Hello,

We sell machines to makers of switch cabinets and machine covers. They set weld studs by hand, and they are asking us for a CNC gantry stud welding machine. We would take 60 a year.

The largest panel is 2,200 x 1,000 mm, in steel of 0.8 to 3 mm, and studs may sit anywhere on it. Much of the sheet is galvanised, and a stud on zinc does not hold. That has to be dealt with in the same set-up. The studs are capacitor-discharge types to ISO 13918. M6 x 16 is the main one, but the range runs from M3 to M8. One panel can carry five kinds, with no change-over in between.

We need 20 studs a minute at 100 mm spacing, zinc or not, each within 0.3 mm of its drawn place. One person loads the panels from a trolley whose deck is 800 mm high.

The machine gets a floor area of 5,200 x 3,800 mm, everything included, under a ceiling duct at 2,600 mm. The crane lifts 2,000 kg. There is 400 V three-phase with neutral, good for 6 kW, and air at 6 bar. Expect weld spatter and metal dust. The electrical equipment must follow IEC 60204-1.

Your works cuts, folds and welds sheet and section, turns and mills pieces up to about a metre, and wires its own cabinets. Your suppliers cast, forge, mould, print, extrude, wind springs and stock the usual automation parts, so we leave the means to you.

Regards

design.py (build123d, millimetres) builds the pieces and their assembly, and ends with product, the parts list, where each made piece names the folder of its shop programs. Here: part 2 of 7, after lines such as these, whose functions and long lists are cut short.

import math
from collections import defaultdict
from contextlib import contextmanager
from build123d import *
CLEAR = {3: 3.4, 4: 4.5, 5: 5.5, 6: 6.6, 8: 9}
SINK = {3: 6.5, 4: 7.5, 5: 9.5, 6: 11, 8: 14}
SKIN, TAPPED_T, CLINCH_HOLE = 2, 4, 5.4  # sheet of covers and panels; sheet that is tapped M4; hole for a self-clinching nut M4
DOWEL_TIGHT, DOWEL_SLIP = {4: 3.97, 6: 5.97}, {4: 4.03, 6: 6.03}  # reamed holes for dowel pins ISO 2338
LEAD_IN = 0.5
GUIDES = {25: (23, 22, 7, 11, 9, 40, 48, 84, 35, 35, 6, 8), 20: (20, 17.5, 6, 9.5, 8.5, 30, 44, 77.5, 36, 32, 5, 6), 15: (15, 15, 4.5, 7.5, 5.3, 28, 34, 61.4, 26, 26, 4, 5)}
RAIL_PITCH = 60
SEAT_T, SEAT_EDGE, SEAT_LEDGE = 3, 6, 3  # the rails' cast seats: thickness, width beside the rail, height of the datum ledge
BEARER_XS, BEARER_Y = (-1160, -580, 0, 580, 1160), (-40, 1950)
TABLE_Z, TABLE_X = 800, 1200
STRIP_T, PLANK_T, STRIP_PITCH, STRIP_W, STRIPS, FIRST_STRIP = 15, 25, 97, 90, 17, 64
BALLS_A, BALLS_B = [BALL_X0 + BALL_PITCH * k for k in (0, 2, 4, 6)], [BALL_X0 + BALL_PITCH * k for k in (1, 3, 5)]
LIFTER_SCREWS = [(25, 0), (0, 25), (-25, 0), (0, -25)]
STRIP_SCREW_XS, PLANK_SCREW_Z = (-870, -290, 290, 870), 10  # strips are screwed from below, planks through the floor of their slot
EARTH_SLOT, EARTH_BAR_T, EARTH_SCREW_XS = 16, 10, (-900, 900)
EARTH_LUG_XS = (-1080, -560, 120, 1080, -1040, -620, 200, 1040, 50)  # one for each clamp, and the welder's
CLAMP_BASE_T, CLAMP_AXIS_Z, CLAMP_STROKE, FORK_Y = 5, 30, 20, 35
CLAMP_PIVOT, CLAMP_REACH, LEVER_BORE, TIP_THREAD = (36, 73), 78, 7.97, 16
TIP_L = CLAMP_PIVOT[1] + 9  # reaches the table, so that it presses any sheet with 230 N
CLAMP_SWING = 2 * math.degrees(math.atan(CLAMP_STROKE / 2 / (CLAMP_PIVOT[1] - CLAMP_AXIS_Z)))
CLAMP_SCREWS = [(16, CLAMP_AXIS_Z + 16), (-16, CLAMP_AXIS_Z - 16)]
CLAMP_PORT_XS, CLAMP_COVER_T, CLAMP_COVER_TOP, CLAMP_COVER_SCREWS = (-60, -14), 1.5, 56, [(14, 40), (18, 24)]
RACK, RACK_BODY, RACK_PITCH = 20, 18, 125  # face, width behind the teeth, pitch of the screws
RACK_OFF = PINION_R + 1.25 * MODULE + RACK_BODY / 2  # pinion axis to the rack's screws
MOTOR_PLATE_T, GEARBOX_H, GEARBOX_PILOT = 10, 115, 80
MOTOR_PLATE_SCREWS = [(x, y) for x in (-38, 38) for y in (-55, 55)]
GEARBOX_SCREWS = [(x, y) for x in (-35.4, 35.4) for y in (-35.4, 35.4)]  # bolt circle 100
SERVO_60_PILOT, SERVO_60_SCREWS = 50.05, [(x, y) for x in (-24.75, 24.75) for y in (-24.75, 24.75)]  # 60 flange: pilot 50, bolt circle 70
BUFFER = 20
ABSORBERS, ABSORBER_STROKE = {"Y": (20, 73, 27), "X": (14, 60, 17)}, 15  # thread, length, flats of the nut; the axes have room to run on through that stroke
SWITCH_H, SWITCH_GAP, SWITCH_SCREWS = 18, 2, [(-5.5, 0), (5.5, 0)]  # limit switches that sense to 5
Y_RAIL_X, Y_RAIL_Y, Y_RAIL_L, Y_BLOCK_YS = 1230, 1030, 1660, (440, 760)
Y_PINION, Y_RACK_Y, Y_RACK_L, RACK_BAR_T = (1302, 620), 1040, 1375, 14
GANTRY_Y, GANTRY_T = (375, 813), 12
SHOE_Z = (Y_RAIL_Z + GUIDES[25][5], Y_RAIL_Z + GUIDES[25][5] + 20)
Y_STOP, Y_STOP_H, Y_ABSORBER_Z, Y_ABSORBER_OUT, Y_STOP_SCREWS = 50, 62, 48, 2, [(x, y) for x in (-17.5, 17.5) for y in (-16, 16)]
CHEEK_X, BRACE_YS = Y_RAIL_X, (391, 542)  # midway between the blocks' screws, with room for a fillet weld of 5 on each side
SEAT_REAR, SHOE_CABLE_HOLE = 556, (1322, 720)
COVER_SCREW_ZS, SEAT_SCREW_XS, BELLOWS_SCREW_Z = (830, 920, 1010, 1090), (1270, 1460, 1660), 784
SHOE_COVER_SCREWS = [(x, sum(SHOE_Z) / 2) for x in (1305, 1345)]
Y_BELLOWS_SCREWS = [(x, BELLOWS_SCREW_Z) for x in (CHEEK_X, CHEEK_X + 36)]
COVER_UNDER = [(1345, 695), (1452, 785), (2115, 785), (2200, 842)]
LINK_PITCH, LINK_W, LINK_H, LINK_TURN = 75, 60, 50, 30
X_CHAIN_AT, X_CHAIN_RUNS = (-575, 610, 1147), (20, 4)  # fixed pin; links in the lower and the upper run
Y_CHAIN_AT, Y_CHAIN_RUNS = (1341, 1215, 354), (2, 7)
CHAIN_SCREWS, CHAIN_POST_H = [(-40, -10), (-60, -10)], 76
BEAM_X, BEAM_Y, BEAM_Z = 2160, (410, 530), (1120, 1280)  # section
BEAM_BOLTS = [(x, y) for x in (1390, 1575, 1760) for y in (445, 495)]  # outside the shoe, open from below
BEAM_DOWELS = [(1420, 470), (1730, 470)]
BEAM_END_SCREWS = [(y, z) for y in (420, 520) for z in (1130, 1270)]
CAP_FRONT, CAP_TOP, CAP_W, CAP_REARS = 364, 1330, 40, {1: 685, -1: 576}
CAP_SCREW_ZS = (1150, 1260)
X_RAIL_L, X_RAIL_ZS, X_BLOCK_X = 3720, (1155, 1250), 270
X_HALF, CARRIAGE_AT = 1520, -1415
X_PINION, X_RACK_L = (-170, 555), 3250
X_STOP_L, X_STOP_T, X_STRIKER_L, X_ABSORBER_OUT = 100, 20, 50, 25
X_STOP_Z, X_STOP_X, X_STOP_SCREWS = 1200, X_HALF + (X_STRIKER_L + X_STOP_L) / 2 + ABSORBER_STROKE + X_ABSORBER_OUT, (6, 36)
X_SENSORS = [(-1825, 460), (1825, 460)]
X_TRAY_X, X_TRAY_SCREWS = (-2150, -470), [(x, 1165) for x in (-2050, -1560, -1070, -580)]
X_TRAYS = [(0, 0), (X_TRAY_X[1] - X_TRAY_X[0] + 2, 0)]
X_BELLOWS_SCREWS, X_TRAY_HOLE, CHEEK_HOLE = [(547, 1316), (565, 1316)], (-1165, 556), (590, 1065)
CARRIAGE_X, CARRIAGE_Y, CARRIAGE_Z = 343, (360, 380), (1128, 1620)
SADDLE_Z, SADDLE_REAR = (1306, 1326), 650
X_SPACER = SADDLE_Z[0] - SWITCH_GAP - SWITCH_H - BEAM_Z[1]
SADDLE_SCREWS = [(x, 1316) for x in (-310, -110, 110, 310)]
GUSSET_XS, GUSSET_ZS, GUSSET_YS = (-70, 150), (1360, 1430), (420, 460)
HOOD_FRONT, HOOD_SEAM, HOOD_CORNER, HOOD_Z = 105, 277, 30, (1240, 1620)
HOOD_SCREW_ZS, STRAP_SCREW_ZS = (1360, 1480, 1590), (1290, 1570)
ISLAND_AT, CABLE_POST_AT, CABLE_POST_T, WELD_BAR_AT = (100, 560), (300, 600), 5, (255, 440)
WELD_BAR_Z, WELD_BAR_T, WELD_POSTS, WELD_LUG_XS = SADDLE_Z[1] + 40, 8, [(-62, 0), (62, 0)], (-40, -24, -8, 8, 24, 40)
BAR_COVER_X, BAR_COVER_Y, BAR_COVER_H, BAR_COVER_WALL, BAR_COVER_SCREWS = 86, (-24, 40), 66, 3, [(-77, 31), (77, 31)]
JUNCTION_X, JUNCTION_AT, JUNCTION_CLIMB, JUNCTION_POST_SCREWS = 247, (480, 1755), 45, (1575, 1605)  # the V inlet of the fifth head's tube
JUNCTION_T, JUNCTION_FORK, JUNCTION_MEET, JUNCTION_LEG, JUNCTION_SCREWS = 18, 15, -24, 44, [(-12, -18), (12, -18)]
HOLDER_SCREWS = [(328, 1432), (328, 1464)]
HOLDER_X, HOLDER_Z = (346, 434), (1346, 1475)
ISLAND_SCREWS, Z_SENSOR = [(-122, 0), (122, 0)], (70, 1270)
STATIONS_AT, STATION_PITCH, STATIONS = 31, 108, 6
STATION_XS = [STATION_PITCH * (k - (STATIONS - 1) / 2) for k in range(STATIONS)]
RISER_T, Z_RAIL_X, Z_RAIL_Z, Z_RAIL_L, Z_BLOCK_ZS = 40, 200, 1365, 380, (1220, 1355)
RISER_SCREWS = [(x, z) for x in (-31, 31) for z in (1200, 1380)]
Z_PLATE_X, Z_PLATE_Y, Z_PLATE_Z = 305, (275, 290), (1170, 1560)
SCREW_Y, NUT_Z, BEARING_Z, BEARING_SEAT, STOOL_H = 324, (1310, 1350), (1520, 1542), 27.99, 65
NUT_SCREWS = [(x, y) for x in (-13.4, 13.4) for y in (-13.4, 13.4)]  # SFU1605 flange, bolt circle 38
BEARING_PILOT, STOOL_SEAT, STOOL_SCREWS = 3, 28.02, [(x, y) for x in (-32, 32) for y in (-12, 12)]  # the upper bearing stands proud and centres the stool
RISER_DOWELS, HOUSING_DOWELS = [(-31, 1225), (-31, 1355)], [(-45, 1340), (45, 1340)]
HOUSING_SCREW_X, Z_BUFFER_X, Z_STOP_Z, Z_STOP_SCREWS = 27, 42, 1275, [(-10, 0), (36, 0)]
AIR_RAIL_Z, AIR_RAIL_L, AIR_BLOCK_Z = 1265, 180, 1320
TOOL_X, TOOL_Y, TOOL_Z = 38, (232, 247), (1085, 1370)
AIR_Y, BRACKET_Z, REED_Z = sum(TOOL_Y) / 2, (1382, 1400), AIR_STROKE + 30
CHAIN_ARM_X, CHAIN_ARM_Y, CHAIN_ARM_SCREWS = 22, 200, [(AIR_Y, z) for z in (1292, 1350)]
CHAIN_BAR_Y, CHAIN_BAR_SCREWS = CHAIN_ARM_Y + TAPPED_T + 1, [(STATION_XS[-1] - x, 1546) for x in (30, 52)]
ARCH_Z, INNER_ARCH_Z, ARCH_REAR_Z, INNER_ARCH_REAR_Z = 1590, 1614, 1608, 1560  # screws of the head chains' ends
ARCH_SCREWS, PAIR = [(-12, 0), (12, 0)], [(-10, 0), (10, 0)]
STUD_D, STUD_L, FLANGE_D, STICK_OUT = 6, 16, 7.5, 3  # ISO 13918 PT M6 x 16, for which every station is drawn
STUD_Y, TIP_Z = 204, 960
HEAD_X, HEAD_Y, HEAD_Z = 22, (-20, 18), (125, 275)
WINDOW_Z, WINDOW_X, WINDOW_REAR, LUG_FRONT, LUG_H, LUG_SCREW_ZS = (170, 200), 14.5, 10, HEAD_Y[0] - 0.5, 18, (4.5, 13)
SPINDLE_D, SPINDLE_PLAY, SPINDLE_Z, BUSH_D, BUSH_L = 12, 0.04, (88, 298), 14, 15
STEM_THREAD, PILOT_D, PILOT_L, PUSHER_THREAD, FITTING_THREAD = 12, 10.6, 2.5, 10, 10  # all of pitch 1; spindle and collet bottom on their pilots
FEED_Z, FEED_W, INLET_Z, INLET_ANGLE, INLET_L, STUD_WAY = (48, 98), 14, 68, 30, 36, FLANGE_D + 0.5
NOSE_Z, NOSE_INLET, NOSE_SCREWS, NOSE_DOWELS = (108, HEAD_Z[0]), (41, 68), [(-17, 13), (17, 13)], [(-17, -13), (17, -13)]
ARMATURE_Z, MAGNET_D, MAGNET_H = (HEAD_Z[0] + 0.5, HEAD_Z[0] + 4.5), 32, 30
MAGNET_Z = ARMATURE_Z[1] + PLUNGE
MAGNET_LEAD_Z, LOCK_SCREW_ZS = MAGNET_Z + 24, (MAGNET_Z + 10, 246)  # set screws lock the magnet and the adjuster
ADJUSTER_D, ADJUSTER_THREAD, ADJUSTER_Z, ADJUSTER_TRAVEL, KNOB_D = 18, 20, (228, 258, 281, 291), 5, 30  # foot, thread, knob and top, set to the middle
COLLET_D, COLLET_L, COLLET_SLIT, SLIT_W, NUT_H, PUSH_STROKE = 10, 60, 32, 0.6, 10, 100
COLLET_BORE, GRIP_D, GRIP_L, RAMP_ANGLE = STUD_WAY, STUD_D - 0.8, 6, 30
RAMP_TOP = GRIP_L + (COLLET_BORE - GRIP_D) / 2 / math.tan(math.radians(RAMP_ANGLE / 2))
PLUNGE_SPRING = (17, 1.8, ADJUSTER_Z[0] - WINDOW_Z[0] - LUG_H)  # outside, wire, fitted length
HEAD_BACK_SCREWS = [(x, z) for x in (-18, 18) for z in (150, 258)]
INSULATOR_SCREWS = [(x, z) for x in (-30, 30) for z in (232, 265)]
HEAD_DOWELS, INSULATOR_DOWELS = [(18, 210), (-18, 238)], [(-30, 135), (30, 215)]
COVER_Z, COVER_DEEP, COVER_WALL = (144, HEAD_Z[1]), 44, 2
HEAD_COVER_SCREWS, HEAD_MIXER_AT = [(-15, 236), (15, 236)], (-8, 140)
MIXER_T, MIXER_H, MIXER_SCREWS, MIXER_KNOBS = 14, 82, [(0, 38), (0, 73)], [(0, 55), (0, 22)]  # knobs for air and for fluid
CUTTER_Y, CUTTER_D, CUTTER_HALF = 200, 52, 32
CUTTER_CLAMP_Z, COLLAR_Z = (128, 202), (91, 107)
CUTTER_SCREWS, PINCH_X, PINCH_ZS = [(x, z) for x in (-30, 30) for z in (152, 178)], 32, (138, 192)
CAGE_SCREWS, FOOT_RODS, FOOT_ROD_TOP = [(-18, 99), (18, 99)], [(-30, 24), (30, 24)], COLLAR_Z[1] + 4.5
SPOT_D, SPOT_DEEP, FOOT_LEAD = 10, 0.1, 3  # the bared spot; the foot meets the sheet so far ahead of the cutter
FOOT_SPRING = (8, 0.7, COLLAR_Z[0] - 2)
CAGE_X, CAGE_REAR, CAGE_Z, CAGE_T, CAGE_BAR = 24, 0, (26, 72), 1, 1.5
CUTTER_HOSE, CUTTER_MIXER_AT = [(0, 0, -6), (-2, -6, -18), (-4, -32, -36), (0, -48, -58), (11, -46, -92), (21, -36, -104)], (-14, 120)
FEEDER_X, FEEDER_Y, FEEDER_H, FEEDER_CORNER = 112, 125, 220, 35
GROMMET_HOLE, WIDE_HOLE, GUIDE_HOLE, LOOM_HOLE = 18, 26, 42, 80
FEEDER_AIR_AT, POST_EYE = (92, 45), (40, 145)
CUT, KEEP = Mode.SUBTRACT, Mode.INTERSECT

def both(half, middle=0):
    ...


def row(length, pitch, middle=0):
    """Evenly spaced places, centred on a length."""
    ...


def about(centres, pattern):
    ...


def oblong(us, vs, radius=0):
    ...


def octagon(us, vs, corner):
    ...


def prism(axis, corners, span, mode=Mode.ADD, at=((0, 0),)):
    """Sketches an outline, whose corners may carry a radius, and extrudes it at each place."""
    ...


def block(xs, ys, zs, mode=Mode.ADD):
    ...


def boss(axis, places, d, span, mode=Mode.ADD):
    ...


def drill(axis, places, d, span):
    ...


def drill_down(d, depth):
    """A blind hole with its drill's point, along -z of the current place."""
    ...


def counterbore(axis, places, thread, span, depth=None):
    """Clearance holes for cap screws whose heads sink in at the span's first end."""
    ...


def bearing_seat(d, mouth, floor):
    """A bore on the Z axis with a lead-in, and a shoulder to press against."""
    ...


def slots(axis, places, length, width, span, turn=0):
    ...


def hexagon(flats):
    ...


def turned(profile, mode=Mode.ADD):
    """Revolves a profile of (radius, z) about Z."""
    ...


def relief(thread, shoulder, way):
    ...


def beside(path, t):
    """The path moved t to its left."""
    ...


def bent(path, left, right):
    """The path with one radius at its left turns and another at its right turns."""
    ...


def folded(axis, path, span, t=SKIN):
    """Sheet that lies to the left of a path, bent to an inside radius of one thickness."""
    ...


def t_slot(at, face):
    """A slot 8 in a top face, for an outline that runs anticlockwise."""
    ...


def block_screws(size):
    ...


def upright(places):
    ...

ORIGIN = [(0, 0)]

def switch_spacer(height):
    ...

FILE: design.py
def make_x_switch_spacer():
    return switch_spacer(X_SPACER)


def make_y_stop():
    with BuildPart() as stop:
        block(both(Y_STOP / 2), both(Y_STOP / 2), (0, Y_STOP_H))
        counterbore("Z", Y_STOP_SCREWS, 6, (Y_STOP_H, 0), 13)
        drill("Y", [(0, Y_ABSORBER_Z)], ABSORBERS["Y"][0], both(Y_STOP / 2))
    return stop.part


# ---------------------------------------------------------------- table

def plank_section():
    """Outline and voids of the extrusion under each strip; its slot lies under the gap in front of the strip."""
    slot = -STRIP_PITCH / 2
    tee = t_slot(slot, PLANK_T)  # a T-slot for the dovetail
    tee[5:5] = [(y, PLANK_SCREW_Z) for y, _ in tee[4:6]]  # screw heads lie under the slot nuts' way
    outline = [(slot - 12, 0), (36, 0), (36, PLANK_T), *tee, (slot - 12, PLANK_T)]
    return outline, [octagon(ys, (4, PLANK_T - 4), 1.5) for ys in ((-36, -8), (8, 32))]


def plank(balls):
    outline, voids = plank_section()
    with BuildPart() as bar:
        prism("X", outline, both(TABLE_X))
        for void in voids:
            prism("X", void, both(TABLE_X), CUT)
        drill("Z", [(x, 0) for x in BEARER_XS[::4]], CLEAR[6], (0, PLANK_T))
        drill("Z", [(x, -STRIP_PITCH / 2) for x in BEARER_XS[1:4]], CLEAR[3], (0, PLANK_SCREW_Z))
        if balls:
            drill("Z", [(x, 0) for x in balls], 25, (0, PLANK_T))
            drill("Z", about([(x, 0) for x in balls], LIFTER_SCREWS), CLEAR[4], (0, PLANK_T))
        else:
            drill("Z", [(x, 0) for x in STRIP_SCREW_XS], CLEAR[4], (0, PLANK_T))
    return bar.part


def strip(balls, ys=both(STRIP_W / 2), screws=BEARER_XS[::4]):
    with BuildPart() as board:
        block(both(TABLE_X), ys, (0, STRIP_T))
        with Locations(*[(x, 0, STRIP_T) for x in screws]):
            CounterSinkHole(CLEAR[6] / 2, 6.72, counter_sink_angle=90)
        if balls:
            drill("Z", [(x, 0) for x in balls], 25, (0, STRIP_T))
            with Locations(*[(*p, STRIP_T) for p in about([(x, 0) for x in balls], LIFTER_SCREWS)]):
                CounterSinkHole(CLEAR[4] / 2, 4.48, counter_sink_angle=90)
    return board.part


def make_plain_plank():
    return plank([])


def make_four_ball_plank():
    return plank(BALLS_A)


def make_three_ball_plank():
    return plank(BALLS_B)


def make_plain_strip():
    with BuildPart() as board:
        add(strip([]))
        drill("Z", [(x, 0) for x in STRIP_SCREW_XS], 4, (0, STRIP_T - 2.8))
    return board.part


def make_four_ball_strip():
    return strip(BALLS_A)


def make_three_ball_strip():
    return strip(BALLS_B)


def make_edge_strip():
    return strip([], (-18, 27), BEARER_XS)


def make_edge_bar():
    with BuildPart() as bar:
        block(both(TABLE_X), both(17.5), (0, PLANK_T))
        drill("Z", [(x, 0) for x in BEARER_XS], CLEAR[6], (0, PLANK_T))
    return bar.part


def make_earth_bar():
    with BuildPart() as bar:
        block(both(1100), both(15), (0, EARTH_BAR_T))
        drill("Z", [(x, 0) for x in EARTH_SCREW_XS], CLEAR[6], (0, EARTH_BAR_T))
        drill("Z", [(x, 0) for x in EARTH_LUG_XS], 5, (0, EARTH_BAR_T))
    return bar.part


def make_sheet_stop():
    with BuildPart() as stop:
        turned([(0, 0), (19.5, 0), (19.5, 24), (18.5, 25), (0, 25)])
        counterbore("Z", ORIGIN, 6, (25, 0), 10)
    return stop.part


def make_clamp_base():
    with BuildPart() as base:
        prism("Z", oblong(both(80), both(58), 5), (0, CLAMP_BASE_T))
        slots("Z", [(0, y) for y in both(STRIP_PITCH / 2)], 130, CLEAR[6], (0, CLAMP_BASE_T))
    return base.part


def make_clamp_fork():
    with BuildPart() as fork:
        folded("Z", [(54, FORK_Y), (0, FORK_Y), (0, -FORK_Y), (54, -FORK_Y)], (CLAMP_BASE_T, 85), 3)
        prism("Y", [(0, 0), (54, 0), (54, 45), (46, 85), (25, 85), (10, 55), (0, 55)], both(FORK_Y), KEEP)
        drill("X", [(0, CLAMP_AXIS_Z)], 21, (0, 3))
        drill("X", CLAMP_SCREWS, CLEAR[5], (0, 3))
        drill("Y", [CLAMP_PIVOT, (CLAMP_PIVOT[0] + CLAMP_STROKE / 2, CLAMP_AXIS_Z)], 8.3, both(FORK_Y))
        drill("Y", CLAMP_COVER_SCREWS, 3, both(FORK_Y))
    return fork.part


def make_clamp_cover():
    """Keeps spatter off the cylinder; its sides lap the fork."""
    y, low, top = FORK_Y + CLAMP_COVER_T, CLAMP_BASE_T + 4, CLAMP_COVER_TOP
    with BuildPart() as cover:
        folded("X", [(y, low), (y, top), (-y, top), (-y, low)], (-76, 24), CLAMP_COVER_T)
        prism("Y", [(-76, low), (24, low, 3), (24, top - 8, 3), (-0.5, top - 8, 2), (-0.5, top), (-76, top)], both(y), KEEP)
        slots("Y", [(x, low) for x in CLAMP_PORT_XS], 2 * (CLAMP_AXIS_Z - low) + 13, 13, (0, y), 90)
        drill("Y", CLAMP_COVER_SCREWS, CLEAR[3], both(y))
    return cover.part


def make_clamp_lever():
    """A bell crank about its pivot, drawn as it lies when it clamps."""
    lean = math.radians(CLAMP_SWING / 2)
    tail = lambda down, side: (side * math.cos(lean) - down * math.sin(lean), -down * math.cos(lean) - side * math.sin(lean))
    with BuildPart() as lever:
        prism("Y", [(-8, 9, 6), (*tail(54, -8), 6), (*tail(54, 8), 6), (9, -7, 6), (CLAMP_REACH + 8, -7), (CLAMP_REACH + 8, 9)], both(5))
        drill("Y", ORIGIN, LEVER_BORE, both(5))
        slots("Y", [tail(43.6, 0)], 9, 6.2, both(5), 90 - CLAMP_SWING / 2)
        drill("Z", [(CLAMP_REACH, 0)], 6, (-7, 9))
        drill("Z", [(CLAMP_REACH - 16, 0)], 5, (-7, 9))
    return lever.part


def make_clamp_tip():
    with BuildPart() as tip:
        turned([(0, 0), (4, 0), (4, TIP_L - TIP_THREAD), (3, TIP_L - TIP_THREAD), (3, TIP_L - 0.6), (2.4, TIP_L), (0, TIP_L)])
        relief(6, TIP_L - TIP_THREAD, 1)
    return tip.part


# ---------------------------------------------------------------- gantry

def y_post_screws():
    end = Y_CHAIN_AT[1] + LINK_PITCH * (Y_CHAIN_RUNS[0] - Y_CHAIN_RUNS[1])
    return [(Y_CHAIN_AT[0] + v, end + u) for u, v in CHAIN_SCREWS]


def x_post_screws():
    end = X_CHAIN_AT[0] - LINK_PITCH * (X_CHAIN_RUNS[0] - X_CHAIN_RUNS[1]) - CARRIAGE_AT
    return [(end - u, X_CHAIN_AT[1] - v) for u, v in CHAIN_SCREWS]


def make_right_shoe():
    """Its sole is faced after welding, with the gantry side lying on its beam seat."""
    with BuildPart() as shoe:
        prism("Z", oblong((1203, 1365), GANTRY_Y, 3), SHOE_Z)
        counterbore("Z", about([(Y_RAIL_X, y) for y in Y_BLOCK_YS], block_screws(25)), 6, SHOE_Z[::-1])
        drill("Z", [Y_PINION], 58, SHOE_Z)
        drill("Z", about([Y_PINION], MOTOR_PLATE_SCREWS), 6, SHOE_Z)
        drill("Z", y_post_screws(), 5, SHOE_Z)
        drill("Z", [SHOE_CABLE_HOLE], 58, SHOE_Z)
        drill("Y", SHOE_COVER_SCREWS, 4, (GANTRY_Y[0], GANTRY_Y[0] + 12))
    return shoe.part


def make_left_shoe():
    with BuildPart() as shoe:
        add(make_right_shoe())
        mirror(about=Plane.YZ, mode=Mode.REPLACE)
    return shoe.part


def make_cheek():
    with BuildPart() as cheek:
        block(both(GANTRY_T / 2), GANTRY_Y, (SHOE_Z[1], BEAM_Z[0] - GANTRY_T))
        drill("X", [CHEEK_HOLE], 40, both(GANTRY_T / 2))
        for edge, way in zip(GANTRY_Y, (1, -1)):
            drill("Y", [(0, z) for z in (BELLOWS_SCREW_Z, *COVER_SCREW_ZS)], 4, (edge, edge + 12 * way))
    return cheek.part


def make_brace():
    x, low, top = CHEEK_X + GANTRY_T / 2, SHOE_Z[1], BEAM_Z[0] - GANTRY_T
    with BuildPart() as brace:
        prism("Y", [(x, low), (1360, low), (1800, top - 35), (1800, top), (x, top)], both(GANTRY_T / 2))
        prism("Y", [(x + 35, low + 50, 12), (x + 175, top - 35, 12), (x + 35, top - 35, 12)], both(GANTRY_T / 2), CUT)
        prism("Y", [(x + 60, low + 10, 12), (x + 485, top - 35, 12), (x + 220, top - 35, 12)], both(GANTRY_T / 2), CUT)
    return brace.part


def make_beam_seat():
    with BuildPart() as seat:
        block((CHEEK_X - GANTRY_T / 2, 1820), (GANTRY_Y[0], SEAT_REAR), both(GANTRY_T / 2))
        drill("Z", BEAM_BOLTS, CLEAR[8], both(GANTRY_T / 2))
        drill("Z", BEAM_DOWELS, DOWEL_TIGHT[6], both(GANTRY_T / 2))
        drill("Z", about([(Y_RAIL_X, Y_BLOCK_YS[0])], block_screws(25)[2:]), 13, both(GANTRY_T / 2))  # the block's screws and their driver pass here
        drill("Y", [(x, 0) for x in SEAT_SCREW_XS], 4, (GANTRY_Y[0], GANTRY_Y[0] + 12))
    return seat.part


def make_motor_plate():
    with BuildPart() as plate:
        prism("Z", oblong(both(52), both(65), 6), (0, MOTOR_PLATE_T))
        drill("Z", ORIGIN, GEARBOX_PILOT, (0, MOTOR_PLATE_T))
        counterbore("Z", GEARBOX_SCREWS, 6, (0, MOTOR_PLATE_T))
        slots("Z", MOTOR_PLATE_SCREWS, 11, CLEAR[6], (0, MOTOR_PLATE_T))  # they set the backlash
    return plate.part


def make_chain_post():
    with BuildPart() as post:
        block(both(20), both(12.5), (0, CHAIN_POST_H))
        drill("Z", [(-10, 0), (10, 0)], 7.8, (0, CHAIN_POST_H))
    return post.part


def beam_section():
    """Outline and voids, with a groove for each rail's seat."""
    (front, rear), (low, top), wall, half = BEAM_Y, BEAM_Z, 16, GUIDES[20][0] / 2 + SEAT_EDGE
    upper = octagon((front + wall, rear - 8), (X_STOP_Z + 4, top - 14), 12)
    upper[3:5] = [(rear - 8, top - 26), (rear - 20, top - 22), (rear - 26, top - 14)]  # metal under the rack
    outline = octagon(BEAM_Y, BEAM_Z, 1)
    outline[3:5] = [(rear, top - 5), (rear - 5, top)]  # clears the X pinion
    for z in X_RAIL_ZS[::-1]:
        outline[-1:-1] = [(front, z + half), (front + SEAT_T, z + half), (front + SEAT_T, z - half), (front, z - half)]
    return outline, [octagon((front + wall, rear - 8), (low + 14, X_STOP_Z - 4), 12), upper]


def make_beam():
    outline, voids = beam_section()
    (front, rear), (low, top) = BEAM_Y, BEAM_Z
    with BuildPart() as beam:
        prism("X", outline, both(BEAM_X))
        for void in voids:
            prism("X", void, both(BEAM_X), CUT)
        drill("Y", [(x, z) for x in row(X_RAIL_L, RAIL_PITCH) for z in X_RAIL_ZS], 5, (front, front + 17))
        drill("Y", [(s * (X_STOP_X + x), X_STOP_Z) for s in (-1, 1) for x in X_STOP_SCREWS], 6, (front, front + 17))
        drill("Y", about(X_TRAYS, X_TRAY_SCREWS), 5, (rear - 9, rear))
        drill("Z", [(x, X_PINION[1] - RACK_OFF) for x in row(X_RACK_L, RACK_PITCH, X_PINION[0])], 6, (top - 17, top))
        drill("Z", about(X_SENSORS, SWITCH_SCREWS), 3, (top - 9, top))
        drill("Z", [(s * x, y) for s in (-1, 1) for x, y in BEAM_BOLTS], 8, (low, low + 15))
        drill("Z", [(s * x, y) for s in (-1, 1) for x, y in BEAM_DOWELS], DOWEL_SLIP[6], (low, low + 15))
        for side in (-1, 1):
            drill("X", BEAM_END_SCREWS, 6, (side * BEAM_X, side * (BEAM_X - 18)))
    return beam.part


def make_x_stop():
    with BuildPart() as stop:
        block(both(X_STOP_L / 2), (-X_STOP_T, 0), both(15))
        counterbore("Y", [(x, 0) for x in X_STOP_SCREWS], 6, (-X_STOP_T, 0))
        drill("X", [(-X_STOP_T / 2, 0)], ABSORBERS["X"][0], (-X_STOP_L / 2, 42 - X_STOP_L / 2))
    return stop.part


def make_x_striker():
    with BuildPart() as striker:
        block(both(X_STRIKER_L / 2), (-25, 0), both(12.5))
        counterbore("Y", PAIR, 6, (-25, 0))
    return striker.part


def make_x_chain_tray():
    with BuildPart() as tray:
        folded("X", [(BEAM_Y[1], BEAM_Z[0] + 62), (BEAM_Y[1], BEAM_Z[0]), (655, BEAM_Z[0]), (655, BEAM_Z[0] + 32)], X_TRAY_X)
        drill("Y", X_TRAY_SCREWS, CLEAR[5], both(SKIN, BEAM_Y[1]))
        drill("Z", [(X_CHAIN_AT[0] - u, X_CHAIN_AT[1] - v) for u, v in CHAIN_SCREWS], CLEAR[5], both(SKIN, BEAM_Z[0]))
        slots("Z", [X_TRAY_HOLE], 70, 28, both(SKIN, BEAM_Z[0]))
    return tray.part


def make_side_cover_back():
    inner, notch = CHEEK_X - GANTRY_T / 2 - 2, (1291, 770)
    with BuildPart() as face:
        prism("Y", [(inner, BEAM_Z[0]), (inner, notch[1]), notch, (notch[0], COVER_UNDER[0][1]), *COVER_UNDER, (COVER_UNDER[-1][0], BEAM_Z[0])], both(SKIN / 2))
        drill("Y", [(CHEEK_X, z) for z in (BELLOWS_SCREW_Z, *COVER_SCREW_ZS)], CLEAR[4], both(SKIN))
        drill("Y", Y_BELLOWS_SCREWS[1:], CLINCH_HOLE, both(SKIN))
    return face.part


def make_side_cover_front():
    with BuildPart() as face:
        add(make_side_cover_back())
        drill("Y", [(x, BEAM_Z[0] - GANTRY_T / 2) for x in SEAT_SCREW_XS] + SHOE_COVER_SCREWS, CLEAR[4], both(SKIN))
    return face.part


def make_side_cover_wrap():
    with BuildPart() as wrap:
        folded("Y", [*COVER_UNDER, (COVER_UNDER[-1][0], BEAM_Z[0])], both((GANTRY_Y[1] - GANTRY_Y[0]) / 2))
    return wrap.part


def make_side_cover_lid():
    inner = CHEEK_X + GANTRY_T / 2
    with BuildPart() as lid:
        block((inner, COVER_UNDER[-1][0] - SKIN), (SEAT_REAR + 2, GANTRY_Y[1]), both(SKIN / 2))
        prism("Z", oblong((inner - 20, inner + 110), (690, 790), 10), both(SKIN), CUT)  # cable way
    return lid.part


def cap_outline(side):
    rear = CAP_REARS[side]
    shoulder = [(rear, CAP_TOP - 50), (rear - 45, CAP_TOP)] if side > 0 else [(rear, CAP_TOP)]
    return [(rear, BEAM_Z[0] + 1), *shoulder, (CAP_FRONT + 30, CAP_TOP), (CAP_FRONT, CAP_TOP - 40), (CAP_FRONT, BEAM_Z[0] + 1)]


def beam_end(side):
    with BuildPart() as plate:
        prism("X", bent(beside(cap_outline(side), SKIN), 4, 4), both(GANTRY_T / 2))
        drill("X", BEAM_END_SCREWS, CLEAR[6], both(GANTRY_T / 2))
        drill("X", X_BELLOWS_SCREWS, 4, both(GANTRY_T / 2))
        drill("Y", [(0, z) for z in CAP_SCREW_ZS], 4, (CAP_FRONT, CAP_FRONT + SKIN + 12))
    return plate.part


def cap_rim(side):
    with BuildPart() as rim:
        folded("X", cap_outline(side), (0, side * (CAP_W - SKIN)))
        drill("Y", [(side * GANTRY_T / 2, z) for z in CAP_SCREW_ZS], CLEAR[4], both(SKIN, CAP_FRONT))
    return rim.part


def cap_face(side):
    with BuildPart() as face:
        prism("X", bent(cap_outline(side), 2 * SKIN, SKIN), both(SKIN / 2))
    return face.part


def make_right_beam_end():
    return beam_end(1)


def make_left_beam_end():
    return beam_end(-1)


def make_right_cap_rim():
    return cap_rim(1)


def make_left_cap_rim():
    return cap_rim(-1)


def make_right_cap_face():
    return cap_face(1)


def make_left_cap_face():
    return cap_face(-1)


# ---------------------------------------------------------------- carriage

def x_block_screws():
    return about([(x, z) for x in both(X_BLOCK_X) for z in X_RAIL_ZS], block_screws(20))


def make_carriage_plate():
    with BuildPart() as plate:
        block(both(CARRIAGE_X), CARRIAGE_Y, CARRIAGE_Z)
        for xs in ((-300, -100), (-40, 120), (180, 300)):
            prism("Y", oblong(xs, (1405, 1475), 15), CARRIAGE_Y, CUT)
        counterbore("Y", x_block_screws(), 5, CARRIAGE_Y)
        counterbore("Y", SADDLE_SCREWS + [(x, z) for x in GUSSET_XS for z in GUSSET_ZS], 6, CARRIAGE_Y)
        drill("Y", about([(x, 0) for x in both(Z_RAIL_X, STATIONS_AT)], RISER_SCREWS), 6, CARRIAGE_Y)
        drill("Y", [(x, sum(NUT_Z) / 2) for x in both(HOUSING_SCREW_X, STATIONS_AT)] + [(x, X_STOP_Z) for x, _ in PAIR], 6, CARRIAGE_Y)
        drill("Y", about([(x, 0) for x in both(Z_RAIL_X, STATIONS_AT)], RISER_DOWELS) + about([(STATIONS_AT, 0)], HOUSING_DOWELS), DOWEL_TIGHT[6], CARRIAGE_Y)
        ends = [(x, ARCH_REAR_Z) for x in STATION_XS] + [(STATION_XS[-1], INNER_ARCH_REAR_Z)]
        drill("Y", about(ends, about([(STATIONS_AT, 0)], ARCH_SCREWS)) + HOLDER_SCREWS + [(JUNCTION_X, z) for z in JUNCTION_POST_SCREWS], 4, CARRIAGE_Y)
        drill("Y", about([Z_SENSOR], SWITCH_SCREWS), 3, (CARRIAGE_Y[0], CARRIAGE_Y[0] + 9))
        for side in (-1, 1):
            drill("X", [(sum(CARRIAGE_Y) / 2, z) for z in HOOD_SCREW_ZS], 4, (side * CARRIAGE_X, side * (CARRIAGE_X - 12)))
    return plate.part


def make_saddle():
    front = CARRIAGE_Y[1]
    with BuildPart() as saddle:
        prism("Z", [(-CARRIAGE_X, front), (CARRIAGE_X, front), (CARRIAGE_X, SADDLE_REAR, 15), (-CARRIAGE_X, SADDLE_REAR, 15)], SADDLE_Z)
        drill("Z", [X_PINION], 58, SADDLE_Z)
        drill("Z", about([X_PINION], upright(MOTOR_PLATE_SCREWS)), 6, SADDLE_Z)
        counterbore("Z", [(x, y) for x in GUSSET_XS for y in GUSSET_YS], 6, SADDLE_Z)
        drill("Z", x_post_screws() + about([ISLAND_AT], ISLAND_SCREWS) + about([CABLE_POST_AT], [(0, -12), (0, 12)]), 5, SADDLE_Z)
        drill("Z", about([WELD_BAR_AT], WELD_POSTS), 8, SADDLE_Z)
        drill("Z", about([WELD_BAR_AT], BAR_COVER_SCREWS), 5, SADDLE_Z)
        drill("Y", SADDLE_SCREWS, 6, (front, front + 17))
        for side in (-1, 1):
            drill("X", X_BELLOWS_SCREWS, 4, (side * CARRIAGE_X, side * (CARRIAGE_X - 12)))
    return saddle.part


def make_saddle_gusset():
    y, z = CARRIAGE_Y[1], SADDLE_Z[1]
    with BuildPart() as gusset:
        prism("X", [(y, z), (y + 100, z), (y + 100, z + 28), (y + 50, z + 38, 20), (y + 28, z + 130), (y, z + 130)], both(8))
        drill("Y", [(0, v) for v in GUSSET_ZS], 6, (y, y + 17))
        drill("Z", [(0, v) for v in GUSSET_YS], 6, (z, z + 17))
    return gusset.part


def hood_outline(rear):
    x = CARRIAGE_X + SKIN
    return [(-x, rear), (-x, HOOD_FRONT + HOOD_CORNER), (HOOD_CORNER - x, HOOD_FRONT), (x - HOOD_CORNER, HOOD_FRONT), (x, HOOD_FRONT + HOOD_CORNER), (x, rear)]


def make_hood():
    with BuildPart() as hood:
        folded("Z", hood_outline(HOOD_SEAM - 0.5), HOOD_Z)
        drill("X", [(HOOD_SEAM - 12, z) for z in STRAP_SCREW_ZS], CLEAR[4], both(CARRIAGE_X + SKIN))
    return hood.part


def make_hood_rim():
    outline = hood_outline(HOOD_SEAM - 0.5)
    with BuildPart() as rim:
        prism("Z", bent(outline, 4, 4) + bent(beside(outline, 14), 4, 4)[::-1], (0, SKIN))
    return rim.part


def make_hood_side():
    with BuildPart() as side:
        block(both(SKIN / 2), (HOOD_SEAM + 0.5, CARRIAGE_Y[1]), HOOD_Z)
        block(both(SKIN), (CAP_FRONT - 1, CARRIAGE_Y[1]), (HOOD_Z[0], CAP_TOP + 1), CUT)  # for the bellows' frame
        drill("X", [(sum(CARRIAGE_Y) / 2, z) for z in HOOD_SCREW_ZS], CLEAR[4], both(SKIN))
    return side.part


def make_hood_strap():
    with BuildPart() as strap:
        block(both(TAPPED_T / 2), both(22, HOOD_SEAM), (HOOD_Z[0] + 10, HOOD_Z[1] - 10))
        drill("X", [(HOOD_SEAM - 12, z) for z in STRAP_SCREW_ZS], 4, both(TAPPED_T / 2))
    return strap.part


def make_bottle_holder():
    y = CARRIAGE_Y[1]
    with BuildPart() as holder:
        folded("Z", [(318, y), (HOLDER_X[1], y), (HOLDER_X[1], y + 88), (HOLDER_X[0], y + 88)], HOLDER_Z)
        drill("Y", HOLDER_SCREWS, CLEAR[4], (y, y + SKIN))
    return holder.part


def make_holder_floor():
    with BuildPart() as floor:
        folded("Y", [(HOLDER_X[0], HOLDER_Z[0] + 60), (HOLDER_X[0], HOLDER_Z[0]), (HOLDER_X[1] - 2 * SKIN, HOLDER_Z[0])], (CARRIAGE_Y[1] + SKIN, CARRIAGE_Y[1] + 88 - SKIN))
    return floor.part


def make_weld_bar():
    """Shares the welding current among the five heads"""
    with BuildPart() as bar:
        block(both(75), both(15), (0, WELD_BAR_T))
        drill("Z", WELD_POSTS, CLEAR[8], (0, WELD_BAR_T))
        drill("Z", [(x, 0) for x in WELD_LUG_XS], 5, (0, WELD_BAR_T))
    return bar.part


def make_weld_bar_cover():
    """Keeps fingers and spray off the bar; only the lugs' insulated sleeves come out, through slots narrower than a finger"""
    (front, rear), x, wall = BAR_COVER_Y, BAR_COVER_X - BAR_COVER_WALL, BAR_COVER_WALL
    half = [(x, front + wall, 3), (x, rear - 17, 2), (x - 14, rear - 17, 2), (x - 14, rear - 2 * wall, 2)]
    with BuildPart() as cover:
        prism("Z", oblong(both(BAR_COVER_X), BAR_COVER_Y, 6), (0, BAR_COVER_H))
        prism("Z", half + [(-u, v, r) for u, v, r in half[::-1]], (0, BAR_COVER_H - wall), CUT)
        slots("Y", [(u, 0) for u in WELD_LUG_XS], 2 * (WELD_BAR_Z - SADDLE_Z[1] + WELD_BAR_T + 12), 11.6, (0, rear), 90)
        drill("Z", BAR_COVER_SCREWS, CLEAR[5], (0, BAR_COVER_H))
    return cover.part


def make_cable_post():
    x, z = POST_EYE
    with BuildPart() as post:
        folded("Y", [(-15, 0), (x, 0), (x, z + 30)], both(25), CABLE_POST_T)
        drill("Z", [(0, -12), (0, 12)], CLEAR[5], (0, CABLE_POST_T))
        drill("X", [(0, z)], WIDE_HOLE, (x - CABLE_POST_T, x))
    return post.part


def junction_frame():
    """On the junction's outlet, with z the way the studs leave."""
    return Pos(0, *JUNCTION_AT) * Rot(90 - JUNCTION_CLIMB, 0, 0) * Pos(0, JUNCTION_T / 2, -6)


def junction_inlet(side):
    return Pos(0, 0, JUNCTION_MEET) * Rot(0, 180 - side * JUNCTION_FORK, 0) * Pos(0, 0, JUNCTION_LEG)

def make_tube_junction():
    """Joins the fifth and the sixth feeder's tubes, so that the fifth head sets studs of two lengths"""
    mouth = [(junction_inlet(1) * Pos(u, 0, 0)).position for u in (9, -9)]
    half = [*((p.X, p.Z) for p in mouth), (17, 0)]
    with BuildPart() as junction:
        prism("Y", half + [(-x, z) for x, z in half[::-1]], both(JUNCTION_T / 2))
        for port, depth in ((Location(), 1 - JUNCTION_MEET), (junction_inlet(-1), JUNCTION_LEG - 2), (junction_inlet(1), JUNCTION_LEG - 2)):
            with Locations(port):
                drill_down(FITTING_THREAD - 1, depth)
                Cylinder(FITTING_THREAD / 2, 10, align=(Align.CENTER, Align.CENTER, Align.MAX), mode=CUT)
        drill("Y", JUNCTION_SCREWS, CLEAR[4], both(JUNCTION_T / 2))
    return junction.part


def make_junction_post():
    (y, z), climb, rear = JUNCTION_AT, math.radians(JUNCTION_CLIMB), CARRIAGE_Y[1]
    with BuildPart() as post:
        folded("X", [(y + 45 * math.cos(climb), z - 45 * math.sin(climb)), (y, z), (rear, z + rear - y), (rear, JUNCTION_POST_SCREWS[0] - 12)], both(19), TAPPED_T)
        drill("Y", [(0, v) for v in JUNCTION_POST_SCREWS], CLEAR[4], (rear, rear + TAPPED_T))
        with Locations(*[junction_frame() * Pos(u, -JUNCTION_T / 2, v) * Rot(-90, 0, 0) for u, v in JUNCTION_SCREWS]):
            drill_down(4, TAPPED_T)
    return post.part


# ---------------------------------------------------------------- Z slide and air slides

def z_block_screws():
    return about([(0, z) for z in Z_BLOCK_ZS], upright(block_screws(20)))


def make_riser():
    ys = (CARRIAGE_Y[0] - RISER_T, CARRIAGE_Y[0])
    with BuildPart() as riser:
        block(both(40), ys, (Z_BLOCK_ZS[0] - 40, Z_BLOCK_ZS[1] + 40))
        counterbore("Y", z_block_screws(), 5, ys[::-1])
        counterbore("Y", RISER_SCREWS, 6, ys)
        drill("Y", RISER_DOWELS, DOWEL_SLIP[6], (ys[1] - 14, ys[1]))
    return riser.part


def make_nut_housing():
    ys = (-28, CARRIAGE_Y[0] - SCREW_Y)
    with BuildPart() as housing:
        block(both(55), ys, NUT_Z)
        drill("Z", ORIGIN, 28.05, NUT_Z)
        drill("Z", NUT_SCREWS, 5, (NUT_Z[1] - 15, NUT_Z[1]))
        drill("Z", [(Z_BUFFER_X, 0)], 6, NUT_Z)
        counterbore("Y", [(x, sum(NUT_Z) / 2) for x in both(HOUSING_SCREW_X)], 6, ys, 26)
        drill("Y", HOUSING_DOWELS, DOWEL_SLIP[6], (ys[1] - 14, ys[1]))
    return housing.part


def make_z_plate():
    with BuildPart() as plate:
        prism("Y", oblong(both(Z_PLATE_X), Z_PLATE_Z, 5), Z_PLATE_Y)
        prism("Y", oblong(both(28), (1210, 1500), 15), Z_PLATE_Y, CUT, [(x, 0) for x in both(STATION_PITCH)])
        drill("Y", [(x, z) for x in both(Z_RAIL_X) for z in row(Z_RAIL_L, RAIL_PITCH, Z_RAIL_Z)] + CHAIN_BAR_SCREWS, 5, Z_PLATE_Y)
        drill("Y", [(x, z) for x in STATION_XS for z in row(AIR_RAIL_L, RAIL_PITCH, AIR_RAIL_Z)], 4, Z_PLATE_Y)
        drill("Y", about([(x, sum(BRACKET_Z) / 2) for x in STATION_XS], PAIR), CLEAR[5], Z_PLATE_Y)
        counterbore("Y", [(x, sum(BEARING_Z) / 2) for x in both(Z_BUFFER_X)] + about([(0, Z_STOP_Z)], Z_STOP_SCREWS), 6, Z_PLATE_Y)
        drill("Y", [(x, sum(NUT_Z) / 2) for x in both(HOUSING_SCREW_X)], 14, Z_PLATE_Y)  # the nut housing's screws and their driver pass here
    return plate.part


def make_bearing_block():
    front = Z_PLATE_Y[1] - SCREW_Y
    with BuildPart() as housing:
        block(both(55), (front, 32), BEARING_Z)
        drill("Z", ORIGIN, 23, BEARING_Z)
        bearing_seat(BEARING_SEAT, BEARING_Z[1], BEARING_Z[1] + BEARING_PILOT - 16)  # M7 fit for a pair of bearings 7001
        drill("Z", STOOL_SCREWS, 6, BEARING_Z)
        drill("Y", [(x, sum(BEARING_Z) / 2) for x in both(Z_BUFFER_X)], 6, (front, front + 17))
    return housing.part


def make_motor_stool():
    with BuildPart() as stool:
        prism("Z", oblong(both(40), both(30), 3), (0, STOOL_H))
        drill("Z", ORIGIN, 24.5, (0, STOOL_H))
        bearing_seat(STOOL_SEAT, 0, BEARING_PILOT)  # its shoulder holds the outer rings down
        drill("Z", ORIGIN, 36, (12, STOOL_H))
        bearing_seat(SERVO_60_PILOT, STOOL_H, STOOL_H - 4)
        counterbore("Z", STOOL_SCREWS, 6, (STOOL_H, 0))
        drill("Z", SERVO_60_SCREWS, 5, (STOOL_H - 18, STOOL_H))
        drill("X", [(0, 23), (0, 44)], 9, (0, 40))  # for the coupling's key
    return stool.part


def make_z_stop():
    """Meets the lower buffer, and trips the Z switch"""
    reach = CARRIAGE_Y[0] - SWITCH_H - SWITCH_GAP - Z_PLATE_Y[1]
    with BuildPart() as stop:
        prism("Z", [(-20, 0), (55, 0), (55, reach), (20, reach), (20, 22, 6), (-20, 22)], both(NUT_Z[0] - BUFFER - Z_STOP_Z))
        drill("Y", Z_STOP_SCREWS, 6, (0, 17))
    return stop.part


def make_chain_bar():
    """Takes the inner chain's end on the Z slide"""
    x, y = STATION_XS[-1], Z_PLATE_Y[0]
    with BuildPart() as bar:
        folded("X", [(y, 1536), (y, 1572), (CHAIN_BAR_Y + TAPPED_T, 1572), (CHAIN_BAR_Y + TAPPED_T, INNER_ARCH_Z + 8)], (x - 62, x + CHAIN_ARM_X - 4), TAPPED_T)
        drill("Y", CHAIN_BAR_SCREWS, CLEAR[5], (y - TAPPED_T, y))
        drill("Y", about([(x, INNER_ARCH_Z)], ARCH_SCREWS), 4, both(TAPPED_T, CHAIN_BAR_Y))
    return bar.part


def make_chain_arm():
    """Rises from a tool plate's edge and takes its chain's end, so that the chain rolls with Z and with the air slide"""
    x, y, rear = CHAIN_ARM_X + TAPPED_T, CHAIN_ARM_Y, TOOL_Y[1]
    low, neck, top = CHAIN_ARM_SCREWS[0][1] - 8, ARCH_Z - 14, ARCH_Z + 8
    with BuildPart() as arm:
        folded("Z", [(-20, y), (x, y), (x, y + 36)], (neck, top), TAPPED_T)
        prism("X", [(y + 14, neck), (y + 14, 1400), (rear - 20, 1360), (rear - 20, low, 4), (rear, low, 4), (rear, 1370), (y + 36, 1405), (y + 36, neck)], (CHAIN_ARM_X, x))
        drill("X", CHAIN_ARM_SCREWS, CLEAR[4], (CHAIN_ARM_X, x))
        drill("Y", about([(0, ARCH_Z)], ARCH_SCREWS), 4, (y, y + TAPPED_T))
    return arm.part


def make_cylinder_bracket():
    rear = Z_PLATE_Y[0] - AIR_Y
    with BuildPart() as bracket:
        prism("Z", [(-20, rear), (-20, -18, 8), (20, -18, 8), (20, rear)], BRACKET_Z)
        drill("Z", ORIGIN, 22, BRACKET_Z)  # M22 x 1.5, the nose of an ISO 6432 cylinder
        drill("Y", about([(0, sum(BRACKET_Z) / 2)], PAIR), 5, (rear - 15, rear))
    return bracket.part


def tool_plate(places, d):
    with BuildPart() as plate:
        prism("Y", [(-TOOL_X, TOOL_Z[0]), (TOOL_X, TOOL_Z[0]), (TOOL_X, 1245), (22, 1275, 12), (22, TOOL_Z[1]), (-22, TOOL_Z[1]), (-22, 1275, 12), (-TOOL_X, 1245)], TOOL_Y)
        counterbore("Y", about([(0, AIR_BLOCK_Z)], block_screws(15)), 4, TOOL_Y, AIR_Y - TOOL_Y[0])
        drill("Y", about([(0, TIP_Z)], places), d, TOOL_Y)
        drill("Z", [(0, AIR_Y)], 8, (TOOL_Z[1] - 20, TOOL_Z[1]))
        drill("X", CHAIN_ARM_SCREWS, 4, (CHAIN_ARM_X - 12, CHAIN_ARM_X))
    return plate.part


def make_head_plate():
    with BuildPart() as plate:
        add(tool_plate(INSULATOR_SCREWS, 5))
        drill("Y", about([(0, TIP_Z)], INSULATOR_DOWELS), DOWEL_SLIP[4], TOOL_Y)
    return plate.part


def make_cutter_plate():
    return tool_plate(CUTTER_SCREWS, CLEAR[5])


# ---------------------------------------------------------------- welding head

def make_insulator():
    ys = (HEAD_Y[1], TOOL_Y[0] - STUD_Y)
    with BuildPart() as plate:
        prism("Y", oblong(both(TOOL_X), HEAD_Z, 3), ys)
        counterbore("Y", HEAD_BACK_SCREWS, 4, ys[::-1], 6)
        drill("Y", INSULATOR_SCREWS, CLEAR[5], ys)
        drill("Y", HEAD_DOWELS + INSULATOR_DOWELS, DOWEL_TIGHT[4], ys)  # each pin goes half way, so that none bridges it
    return plate.part


def make_head_body():
    with BuildPart() as body:
        block(both(HEAD_X), HEAD_Y, HEAD_Z)
        prism("Y", oblong(both(WINDOW_X), WINDOW_Z, 5.5), (HEAD_Y[0], WINDOW_REAR), CUT)
        drill("Z", ORIGIN, SPINDLE_D + 1, (HEAD_Z[0], WINDOW_Z[0]))
        bearing_seat(MAGNET_D + 0.05, HEAD_Z[0], MAGNET_Z + MAGNET_H)
        drill("Z", ORIGIN, ADJUSTER_D, (WINDOW_Z[1], HEAD_Z[1]))
        drill("Z", ORIGIN, ADJUSTER_THREAD, (ADJUSTER_Z[1] - ADJUSTER_TRAVEL - 2, HEAD_Z[1]))
        drill("Z", NOSE_SCREWS, 4, (HEAD_Z[0], HEAD_Z[0] + 12))
        drill("Z", NOSE_DOWELS, DOWEL_SLIP[4], (HEAD_Z[0], HEAD_Z[0] + 8))
        drill("Y", HEAD_DOWELS, DOWEL_SLIP[4], (HEAD_Y[1] - 8, HEAD_Y[1]))
        drill("Y", HEAD_BACK_SCREWS, 4, (HEAD_Y[1] - 12, HEAD_Y[1]))
        drill("Y", HEAD_COVER_SCREWS, 4, (HEAD_Y[0], HEAD_Y[0] + 12))
        drill("X", about([HEAD_MIXER_AT], MIXER_SCREWS), 4, (-HEAD_X, 10 - HEAD_X))
        drill("X", [(0, z) for z in LOCK_SCREW_ZS], 5, (0, HEAD_X))
        drill("X", [(0, MAGNET_LEAD_Z)], CLEAR[4], (0, HEAD_X))
    return body.part


def make_head_nose():
    """Holds the lower bush, and the stud tube in line with the feed piece's funnel, so that the tube neither plunges nor drags."""
    (low, top), (near, far), half = NOSE_Z, NOSE_INLET, 9
    with BuildPart() as nose:
        prism("X", [(HEAD_Y[1], low), (HEAD_Y[1], top), (HEAD_Y[0] - 3, top, 5.2), inlet(far, half - 1.5), inlet(far, -half), inlet(near, -half), (inlet(near, half)[0], low, 8.5)], both(HEAD_X))
        drill("Z", ORIGIN, SPINDLE_D + 0.5, NOSE_Z)
        drill("Z", ORIGIN, BUSH_D, (top - BUSH_L, top))
        drill("Z", NOSE_SCREWS, CLEAR[4], NOSE_Z)
        drill("Z", NOSE_DOWELS, DOWEL_TIGHT[4], (top - 8, top))
        with Locations(inlet_frame(far)):
            drill_down(FITTING_THREAD - 1, far - near)
            Cylinder(FITTING_THREAD / 2, 10, align=(Align.CENTER, Align.CENTER, Align.MAX), mode=CUT)
    return nose.part


def make_spring_adjuster():
    """Ten turns of its knurled knob set the welding force from 60 to 110 N; it holds the upper bush"""
    (foot, thread, knob, top), pilot, r = ADJUSTER_Z, (ADJUSTER_D - SPINDLE_PLAY) / 2, ADJUSTER_THREAD / 2
    with BuildPart() as adjuster:
        turned([(0, foot), (pilot - LEAD_IN, foot), (pilot, foot + LEAD_IN), (pilot, thread), (r, thread + 1), (r, knob), (KNOB_D / 2, knob), (KNOB_D / 2, top), (0, top)])
        relief(ADJUSTER_THREAD, knob, -1)
        drill("Z", ORIGIN, SPINDLE_D + 0.5, (foot, top))
        drill("Z", ORIGIN, BUSH_D, (foot, foot + BUSH_L))
    return adjuster.part


def make_armature():
    with BuildPart() as disc:
        boss("Z", ORIGIN, MAGNET_D - 1, ARMATURE_Z)
        drill("Z", ORIGIN, SPINDLE_D + 0.05, ARMATURE_Z)
    return disc.part


def cover_wedge(inset):
    """The head cover's outside, or the room so far inside it, with wells for its screws."""
    y, (low, top) = HEAD_Y[0], COVER_Z
    face = [(y - 2, top + 12), (y - COVER_DEEP, top - 13), (y - 7, low - 3)]
    with BuildPart() as wedge:
        prism("Y", oblong(both(HEAD_X - inset), (low + inset, top - inset), COVER_WALL + 1 - inset), (y - COVER_DEEP, y))
        prism("X", [(y + 1, top + 12), *bent(beside(face, inset), 2 * COVER_WALL - inset, 0), (y + 1, low - 3)], both(HEAD_X), KEEP)
        drill("Y", HEAD_COVER_SCREWS, SINK[4] + 2 * inset, (y - COVER_DEEP, y - COVER_WALL + inset))
    return wedge.part


def make_head_cover():
    y = HEAD_Y[0]
    with BuildPart() as cover:
        add(cover_wedge(0))
        add(cover_wedge(COVER_WALL), mode=CUT)
        prism("Z", [(-8.5, y), (-7, y - 30, 6.5), (7, y - 30, 6.5), (8.5, y)], (COVER_Z[1] - 12, COVER_Z[1]), CUT)  # welding cable
        drill("Y", HEAD_COVER_SCREWS, CLEAR[4], (y - COVER_WALL, y))
    return cover.part


def make_head_spindle():
    """Carries the collet below and the pusher's cylinder above, so that stud, collet and backstop plunge as one: 0.48 kg in all.
    Dropped from 1.5 of lift by 85 N, the stud meets the sheet at 0.75 m/s, and its ignition tip of 0.8 closes in 1 ms; without lift and at 110 N, in 2.6 ms."""
    r, bore, (low, top) = (SPINDLE_D - SPINDLE_PLAY) / 2, STUD_WAY / 2, SPINDLE_Z
    with BuildPart() as spindle:
        turned([(bore, low), (PILOT_D / 2, low), (PILOT_D / 2, low + PILOT_L), (r, low + PILOT_L + 0.7), (r, top - LEAD_IN), (r - 0.3, top), (bore, top)])
        drill("Z", ORIGIN, PUSHER_THREAD, (top - 12, top))  # M10 x 1, the nose of a pen cylinder of bore 16
    return spindle.part


def make_cable_lug():
    """Seats the spring; its back runs on the window's floor and keeps the spindle from turning"""
    half = [(5.5, LUG_FRONT), (9, -6), (9, WINDOW_REAR - 0.15)]
    with BuildPart() as lug:
        prism("Z", half + [(-x, y) for x, y in half[::-1]], (0, LUG_H))
        drill("Z", ORIGIN, SPINDLE_D, (0, LUG_H))
        drill("Y", [(0, z) for z in LUG_SCREW_ZS], 5, (LUG_FRONT, 0))
    return lug.part


def inlet(along, side=0):
    """A point (y, z) of the slanting stud inlet."""
    a = math.radians(INLET_ANGLE)
    return side * math.cos(a) - along * math.sin(a), INLET_Z + along * math.cos(a) + side * math.sin(a)


def inlet_frame(along):
    return Location((0, *inlet(along)), (INLET_ANGLE, 0, 0))


def make_feed_piece():
    """The two ways share 16 of their length, in which a stud to 20 long swings upright."""
    a, half, arm = math.radians(INLET_ANGLE), FEED_W / 2, 6.5
    crotch, root = (FEED_Z[1] - INLET_Z - arm * math.sin(a)) / math.cos(a), (half - arm * math.cos(a)) / math.sin(a)
    with BuildPart() as piece:
        prism("X", [(-half, FEED_Z[0]), (half, FEED_Z[0]), (half, FEED_Z[1]), (*inlet(crotch, arm), 3.2), inlet(INLET_L, arm), inlet(INLET_L, -arm), (*inlet(root, -arm), 8)], both(half))
        drill("Z", ORIGIN, STUD_WAY, FEED_Z)
        for socket in ((FEED_Z[0], COLLET_L), (SPINDLE_Z[0], FEED_Z[1])):
            drill("Z", ORIGIN, STEM_THREAD, socket)
        with Locations(inlet_frame(INLET_L)):
            drill_down(STUD_WAY, INLET_L - 0.8)  # its floor runs out into the upright bore
            Cone(STUD_WAY / 2, STUD_WAY / 2 + 1.5, 1.5, align=(Align.CENTER, Align.CENTER, Align.MAX), mode=CUT)
    return piece.part


def make_collet_nut():
    """Locks the collet in the feed piece."""
    zs = (FEED_Z[0] - NUT_H, FEED_Z[0])
    with BuildPart() as nut:
        prism("Z", hexagon(15), zs)
        drill("Z", ORIGIN, STEM_THREAD, zs)
    return nut.part


def make_collet():
    """Four fingers of 13 N/mm grip the shank with 5 N each. The flange spreads them at a push of 30 N and 450 MPa."""
    grip, bore, r, crest, pilot = GRIP_D / 2, COLLET_BORE / 2, COLLET_D / 2, STEM_THREAD / 2, PILOT_D / 2
    start, end = FEED_Z[0] - NUT_H, COLLET_L - PILOT_L
    with BuildPart() as collet:
        turned([(grip, 0), (3.7, 0), (r, 12), (r, start), (crest, start), (crest, end - 0.7), (pilot, end), (pilot, COLLET_L), (bore, COLLET_L), (bore, RAMP_TOP), (grip, GRIP_L)])
        block(both(SLIT_W / 2), both(r + 1), (0, COLLET_SLIT), CUT)
        block(both(r + 1), both(SLIT_W / 2), (0, COLLET_SLIT), CUT)
    return collet.part


def make_pusher():
    """Held at the end of its stroke by 121 N, it backs the stud and lifts the spindle against the plunge spring's 60 to 110 N"""
    tip, top = PUSH_STROKE + STUD_L - STICK_OUT, SPINDLE_Z[1] - 20
    with BuildPart() as rod:
        turned([(0, tip), (2.5, tip), (FLANGE_D / 2, tip + 3), (FLANGE_D / 2, top), (0, top)])
        drill("Z", ORIGIN, 5, (top - 13, top))
    return rod.part


def coil(outer, wire, length):
    with BuildPart() as spring:
        boss("Z", ORIGIN, outer, (0, length))
        drill("Z", ORIGIN, outer - 2 * wire, (0, length))
    return spring.part


def make_plunge_spring():
    return coil(*PLUNGE_SPRING)


# ---------------------------------------------------------------- zinc cutter

def split_clamp(zs, pinch_zs):
    prism("Z", octagon(both(TOOL_X), both(CUTTER_HALF), 1.5), zs)
    drill("Z", ORIGIN, CUTTER_D, zs)
    block((0, TOOL_X), both(1), zs, CUT)
    counterbore("Y", [(PINCH_X, z) for z in pinch_zs], 5, (-CUTTER_HALF, 0), 10)
    drill("Y", [(PINCH_X, z) for z in pinch_zs], 5, (0, 11))


def make_cutter_clamp():
    with BuildPart() as clamp:
        split_clamp(CUTTER_CLAMP_Z, PINCH_ZS)
        drill("Y", CUTTER_SCREWS, 5, (CUTTER_HALF - 15, CUTTER_HALF))
        drill("Z", FOOT_RODS, 5, (CUTTER_CLAMP_Z[0], CUTTER_CLAMP_Z[0] + 15))
        drill("X", about([CUTTER_MIXER_AT], MIXER_SCREWS), 4, (-TOOL_X, 10 - TOOL_X))
    return clamp.part


def make_cage_collar():
    with BuildPart() as collar:
        split_clamp(COLLAR_Z, [sum(COLLAR_Z) / 2])
        drill("Y", CAGE_SCREWS, 4, (-CUTTER_HALF, 9 - CUTTER_HALF))
        drill("Z", FOOT_RODS, 6.1, COLLAR_Z)
    return collar.part


def make_chip_cage():
    """A light grid round the chuck, hung from the collar by two straps."""
    y, (low, top) = -CUTTER_HALF - CAGE_T, CAGE_Z
    front, inner, high = (y, y + CAGE_T), CAGE_X - 5, (top - low - 3 * CAGE_BAR) / 2
    wide, zs = (2 * inner - 2 * CAGE_BAR) / 3, both((high + CAGE_BAR) / 2, (low + top) / 2)
    with BuildPart() as cage:
        folded("Z", [(-CAGE_X, CAGE_REAR), (-CAGE_X, y), (CAGE_X, y), (CAGE_X, CAGE_REAR)], CAGE_Z, CAGE_T)
        for x, z in CAGE_SCREWS:
            block(both(CAGE_BAR, x), front, (top, z))
        boss("Y", CAGE_SCREWS, 9, front)
        drill("Y", CAGE_SCREWS, CLEAR[4], front)
        prism("Y", oblong(both(wide / 2), both(high / 2)), front, CUT, [(k * (wide + CAGE_BAR), z) for k in (-1, 0, 1) for z in zs])
        prism("X", oblong((y + 5, CAGE_REAR - CAGE_BAR), both(high / 2)), both(CAGE_X), CUT, [(0, z) for z in zs])
    return cage.part


def make_pressure_foot():
    """A narrow ring round the cutter, with an arm to each rod."""
    plate = (-FOOT_LEAD, 2)
    with BuildPart() as foot:
        boss("Z", ORIGIN, SPOT_D + 14, plate)
        for rod in FOOT_RODS:
            prism("Z", beside([(0, 0), rod], -3) + beside([(0, 0), rod], 3)[::-1], plate)
        boss("Z", FOOT_RODS, 11, plate)
        drill("Z", ORIGIN, SPOT_D + 4, plate)
        drill("Z", FOOT_RODS, 5, plate)
    return foot.part


def make_foot_spring():
    return coil(*FOOT_SPRING)


# ---------------------------------------------------------------- stud feeder

def feeder_outline():
    return [(FEEDER_Y, 1), (FEEDER_Y, FEEDER_H - FEEDER_CORNER), (FEEDER_Y - FEEDER_CORNER + 10, FEEDER_H), (-FEEDER_Y, FEEDER_H), (-FEEDER_Y, 1)]


def feeder_wall():
    return bent(beside(feeder_outline(), SKIN + 0.3), 3, 3)[1:-1]


def make_feeder_side():
    y = FEEDER_Y - SKIN - 0.3
    with BuildPart() as side:
        prism("X", [(y, 0), *feeder_wall(), (-y, 0)], (-FEEDER_X, SKIN - FEEDER_X))
    return side.part
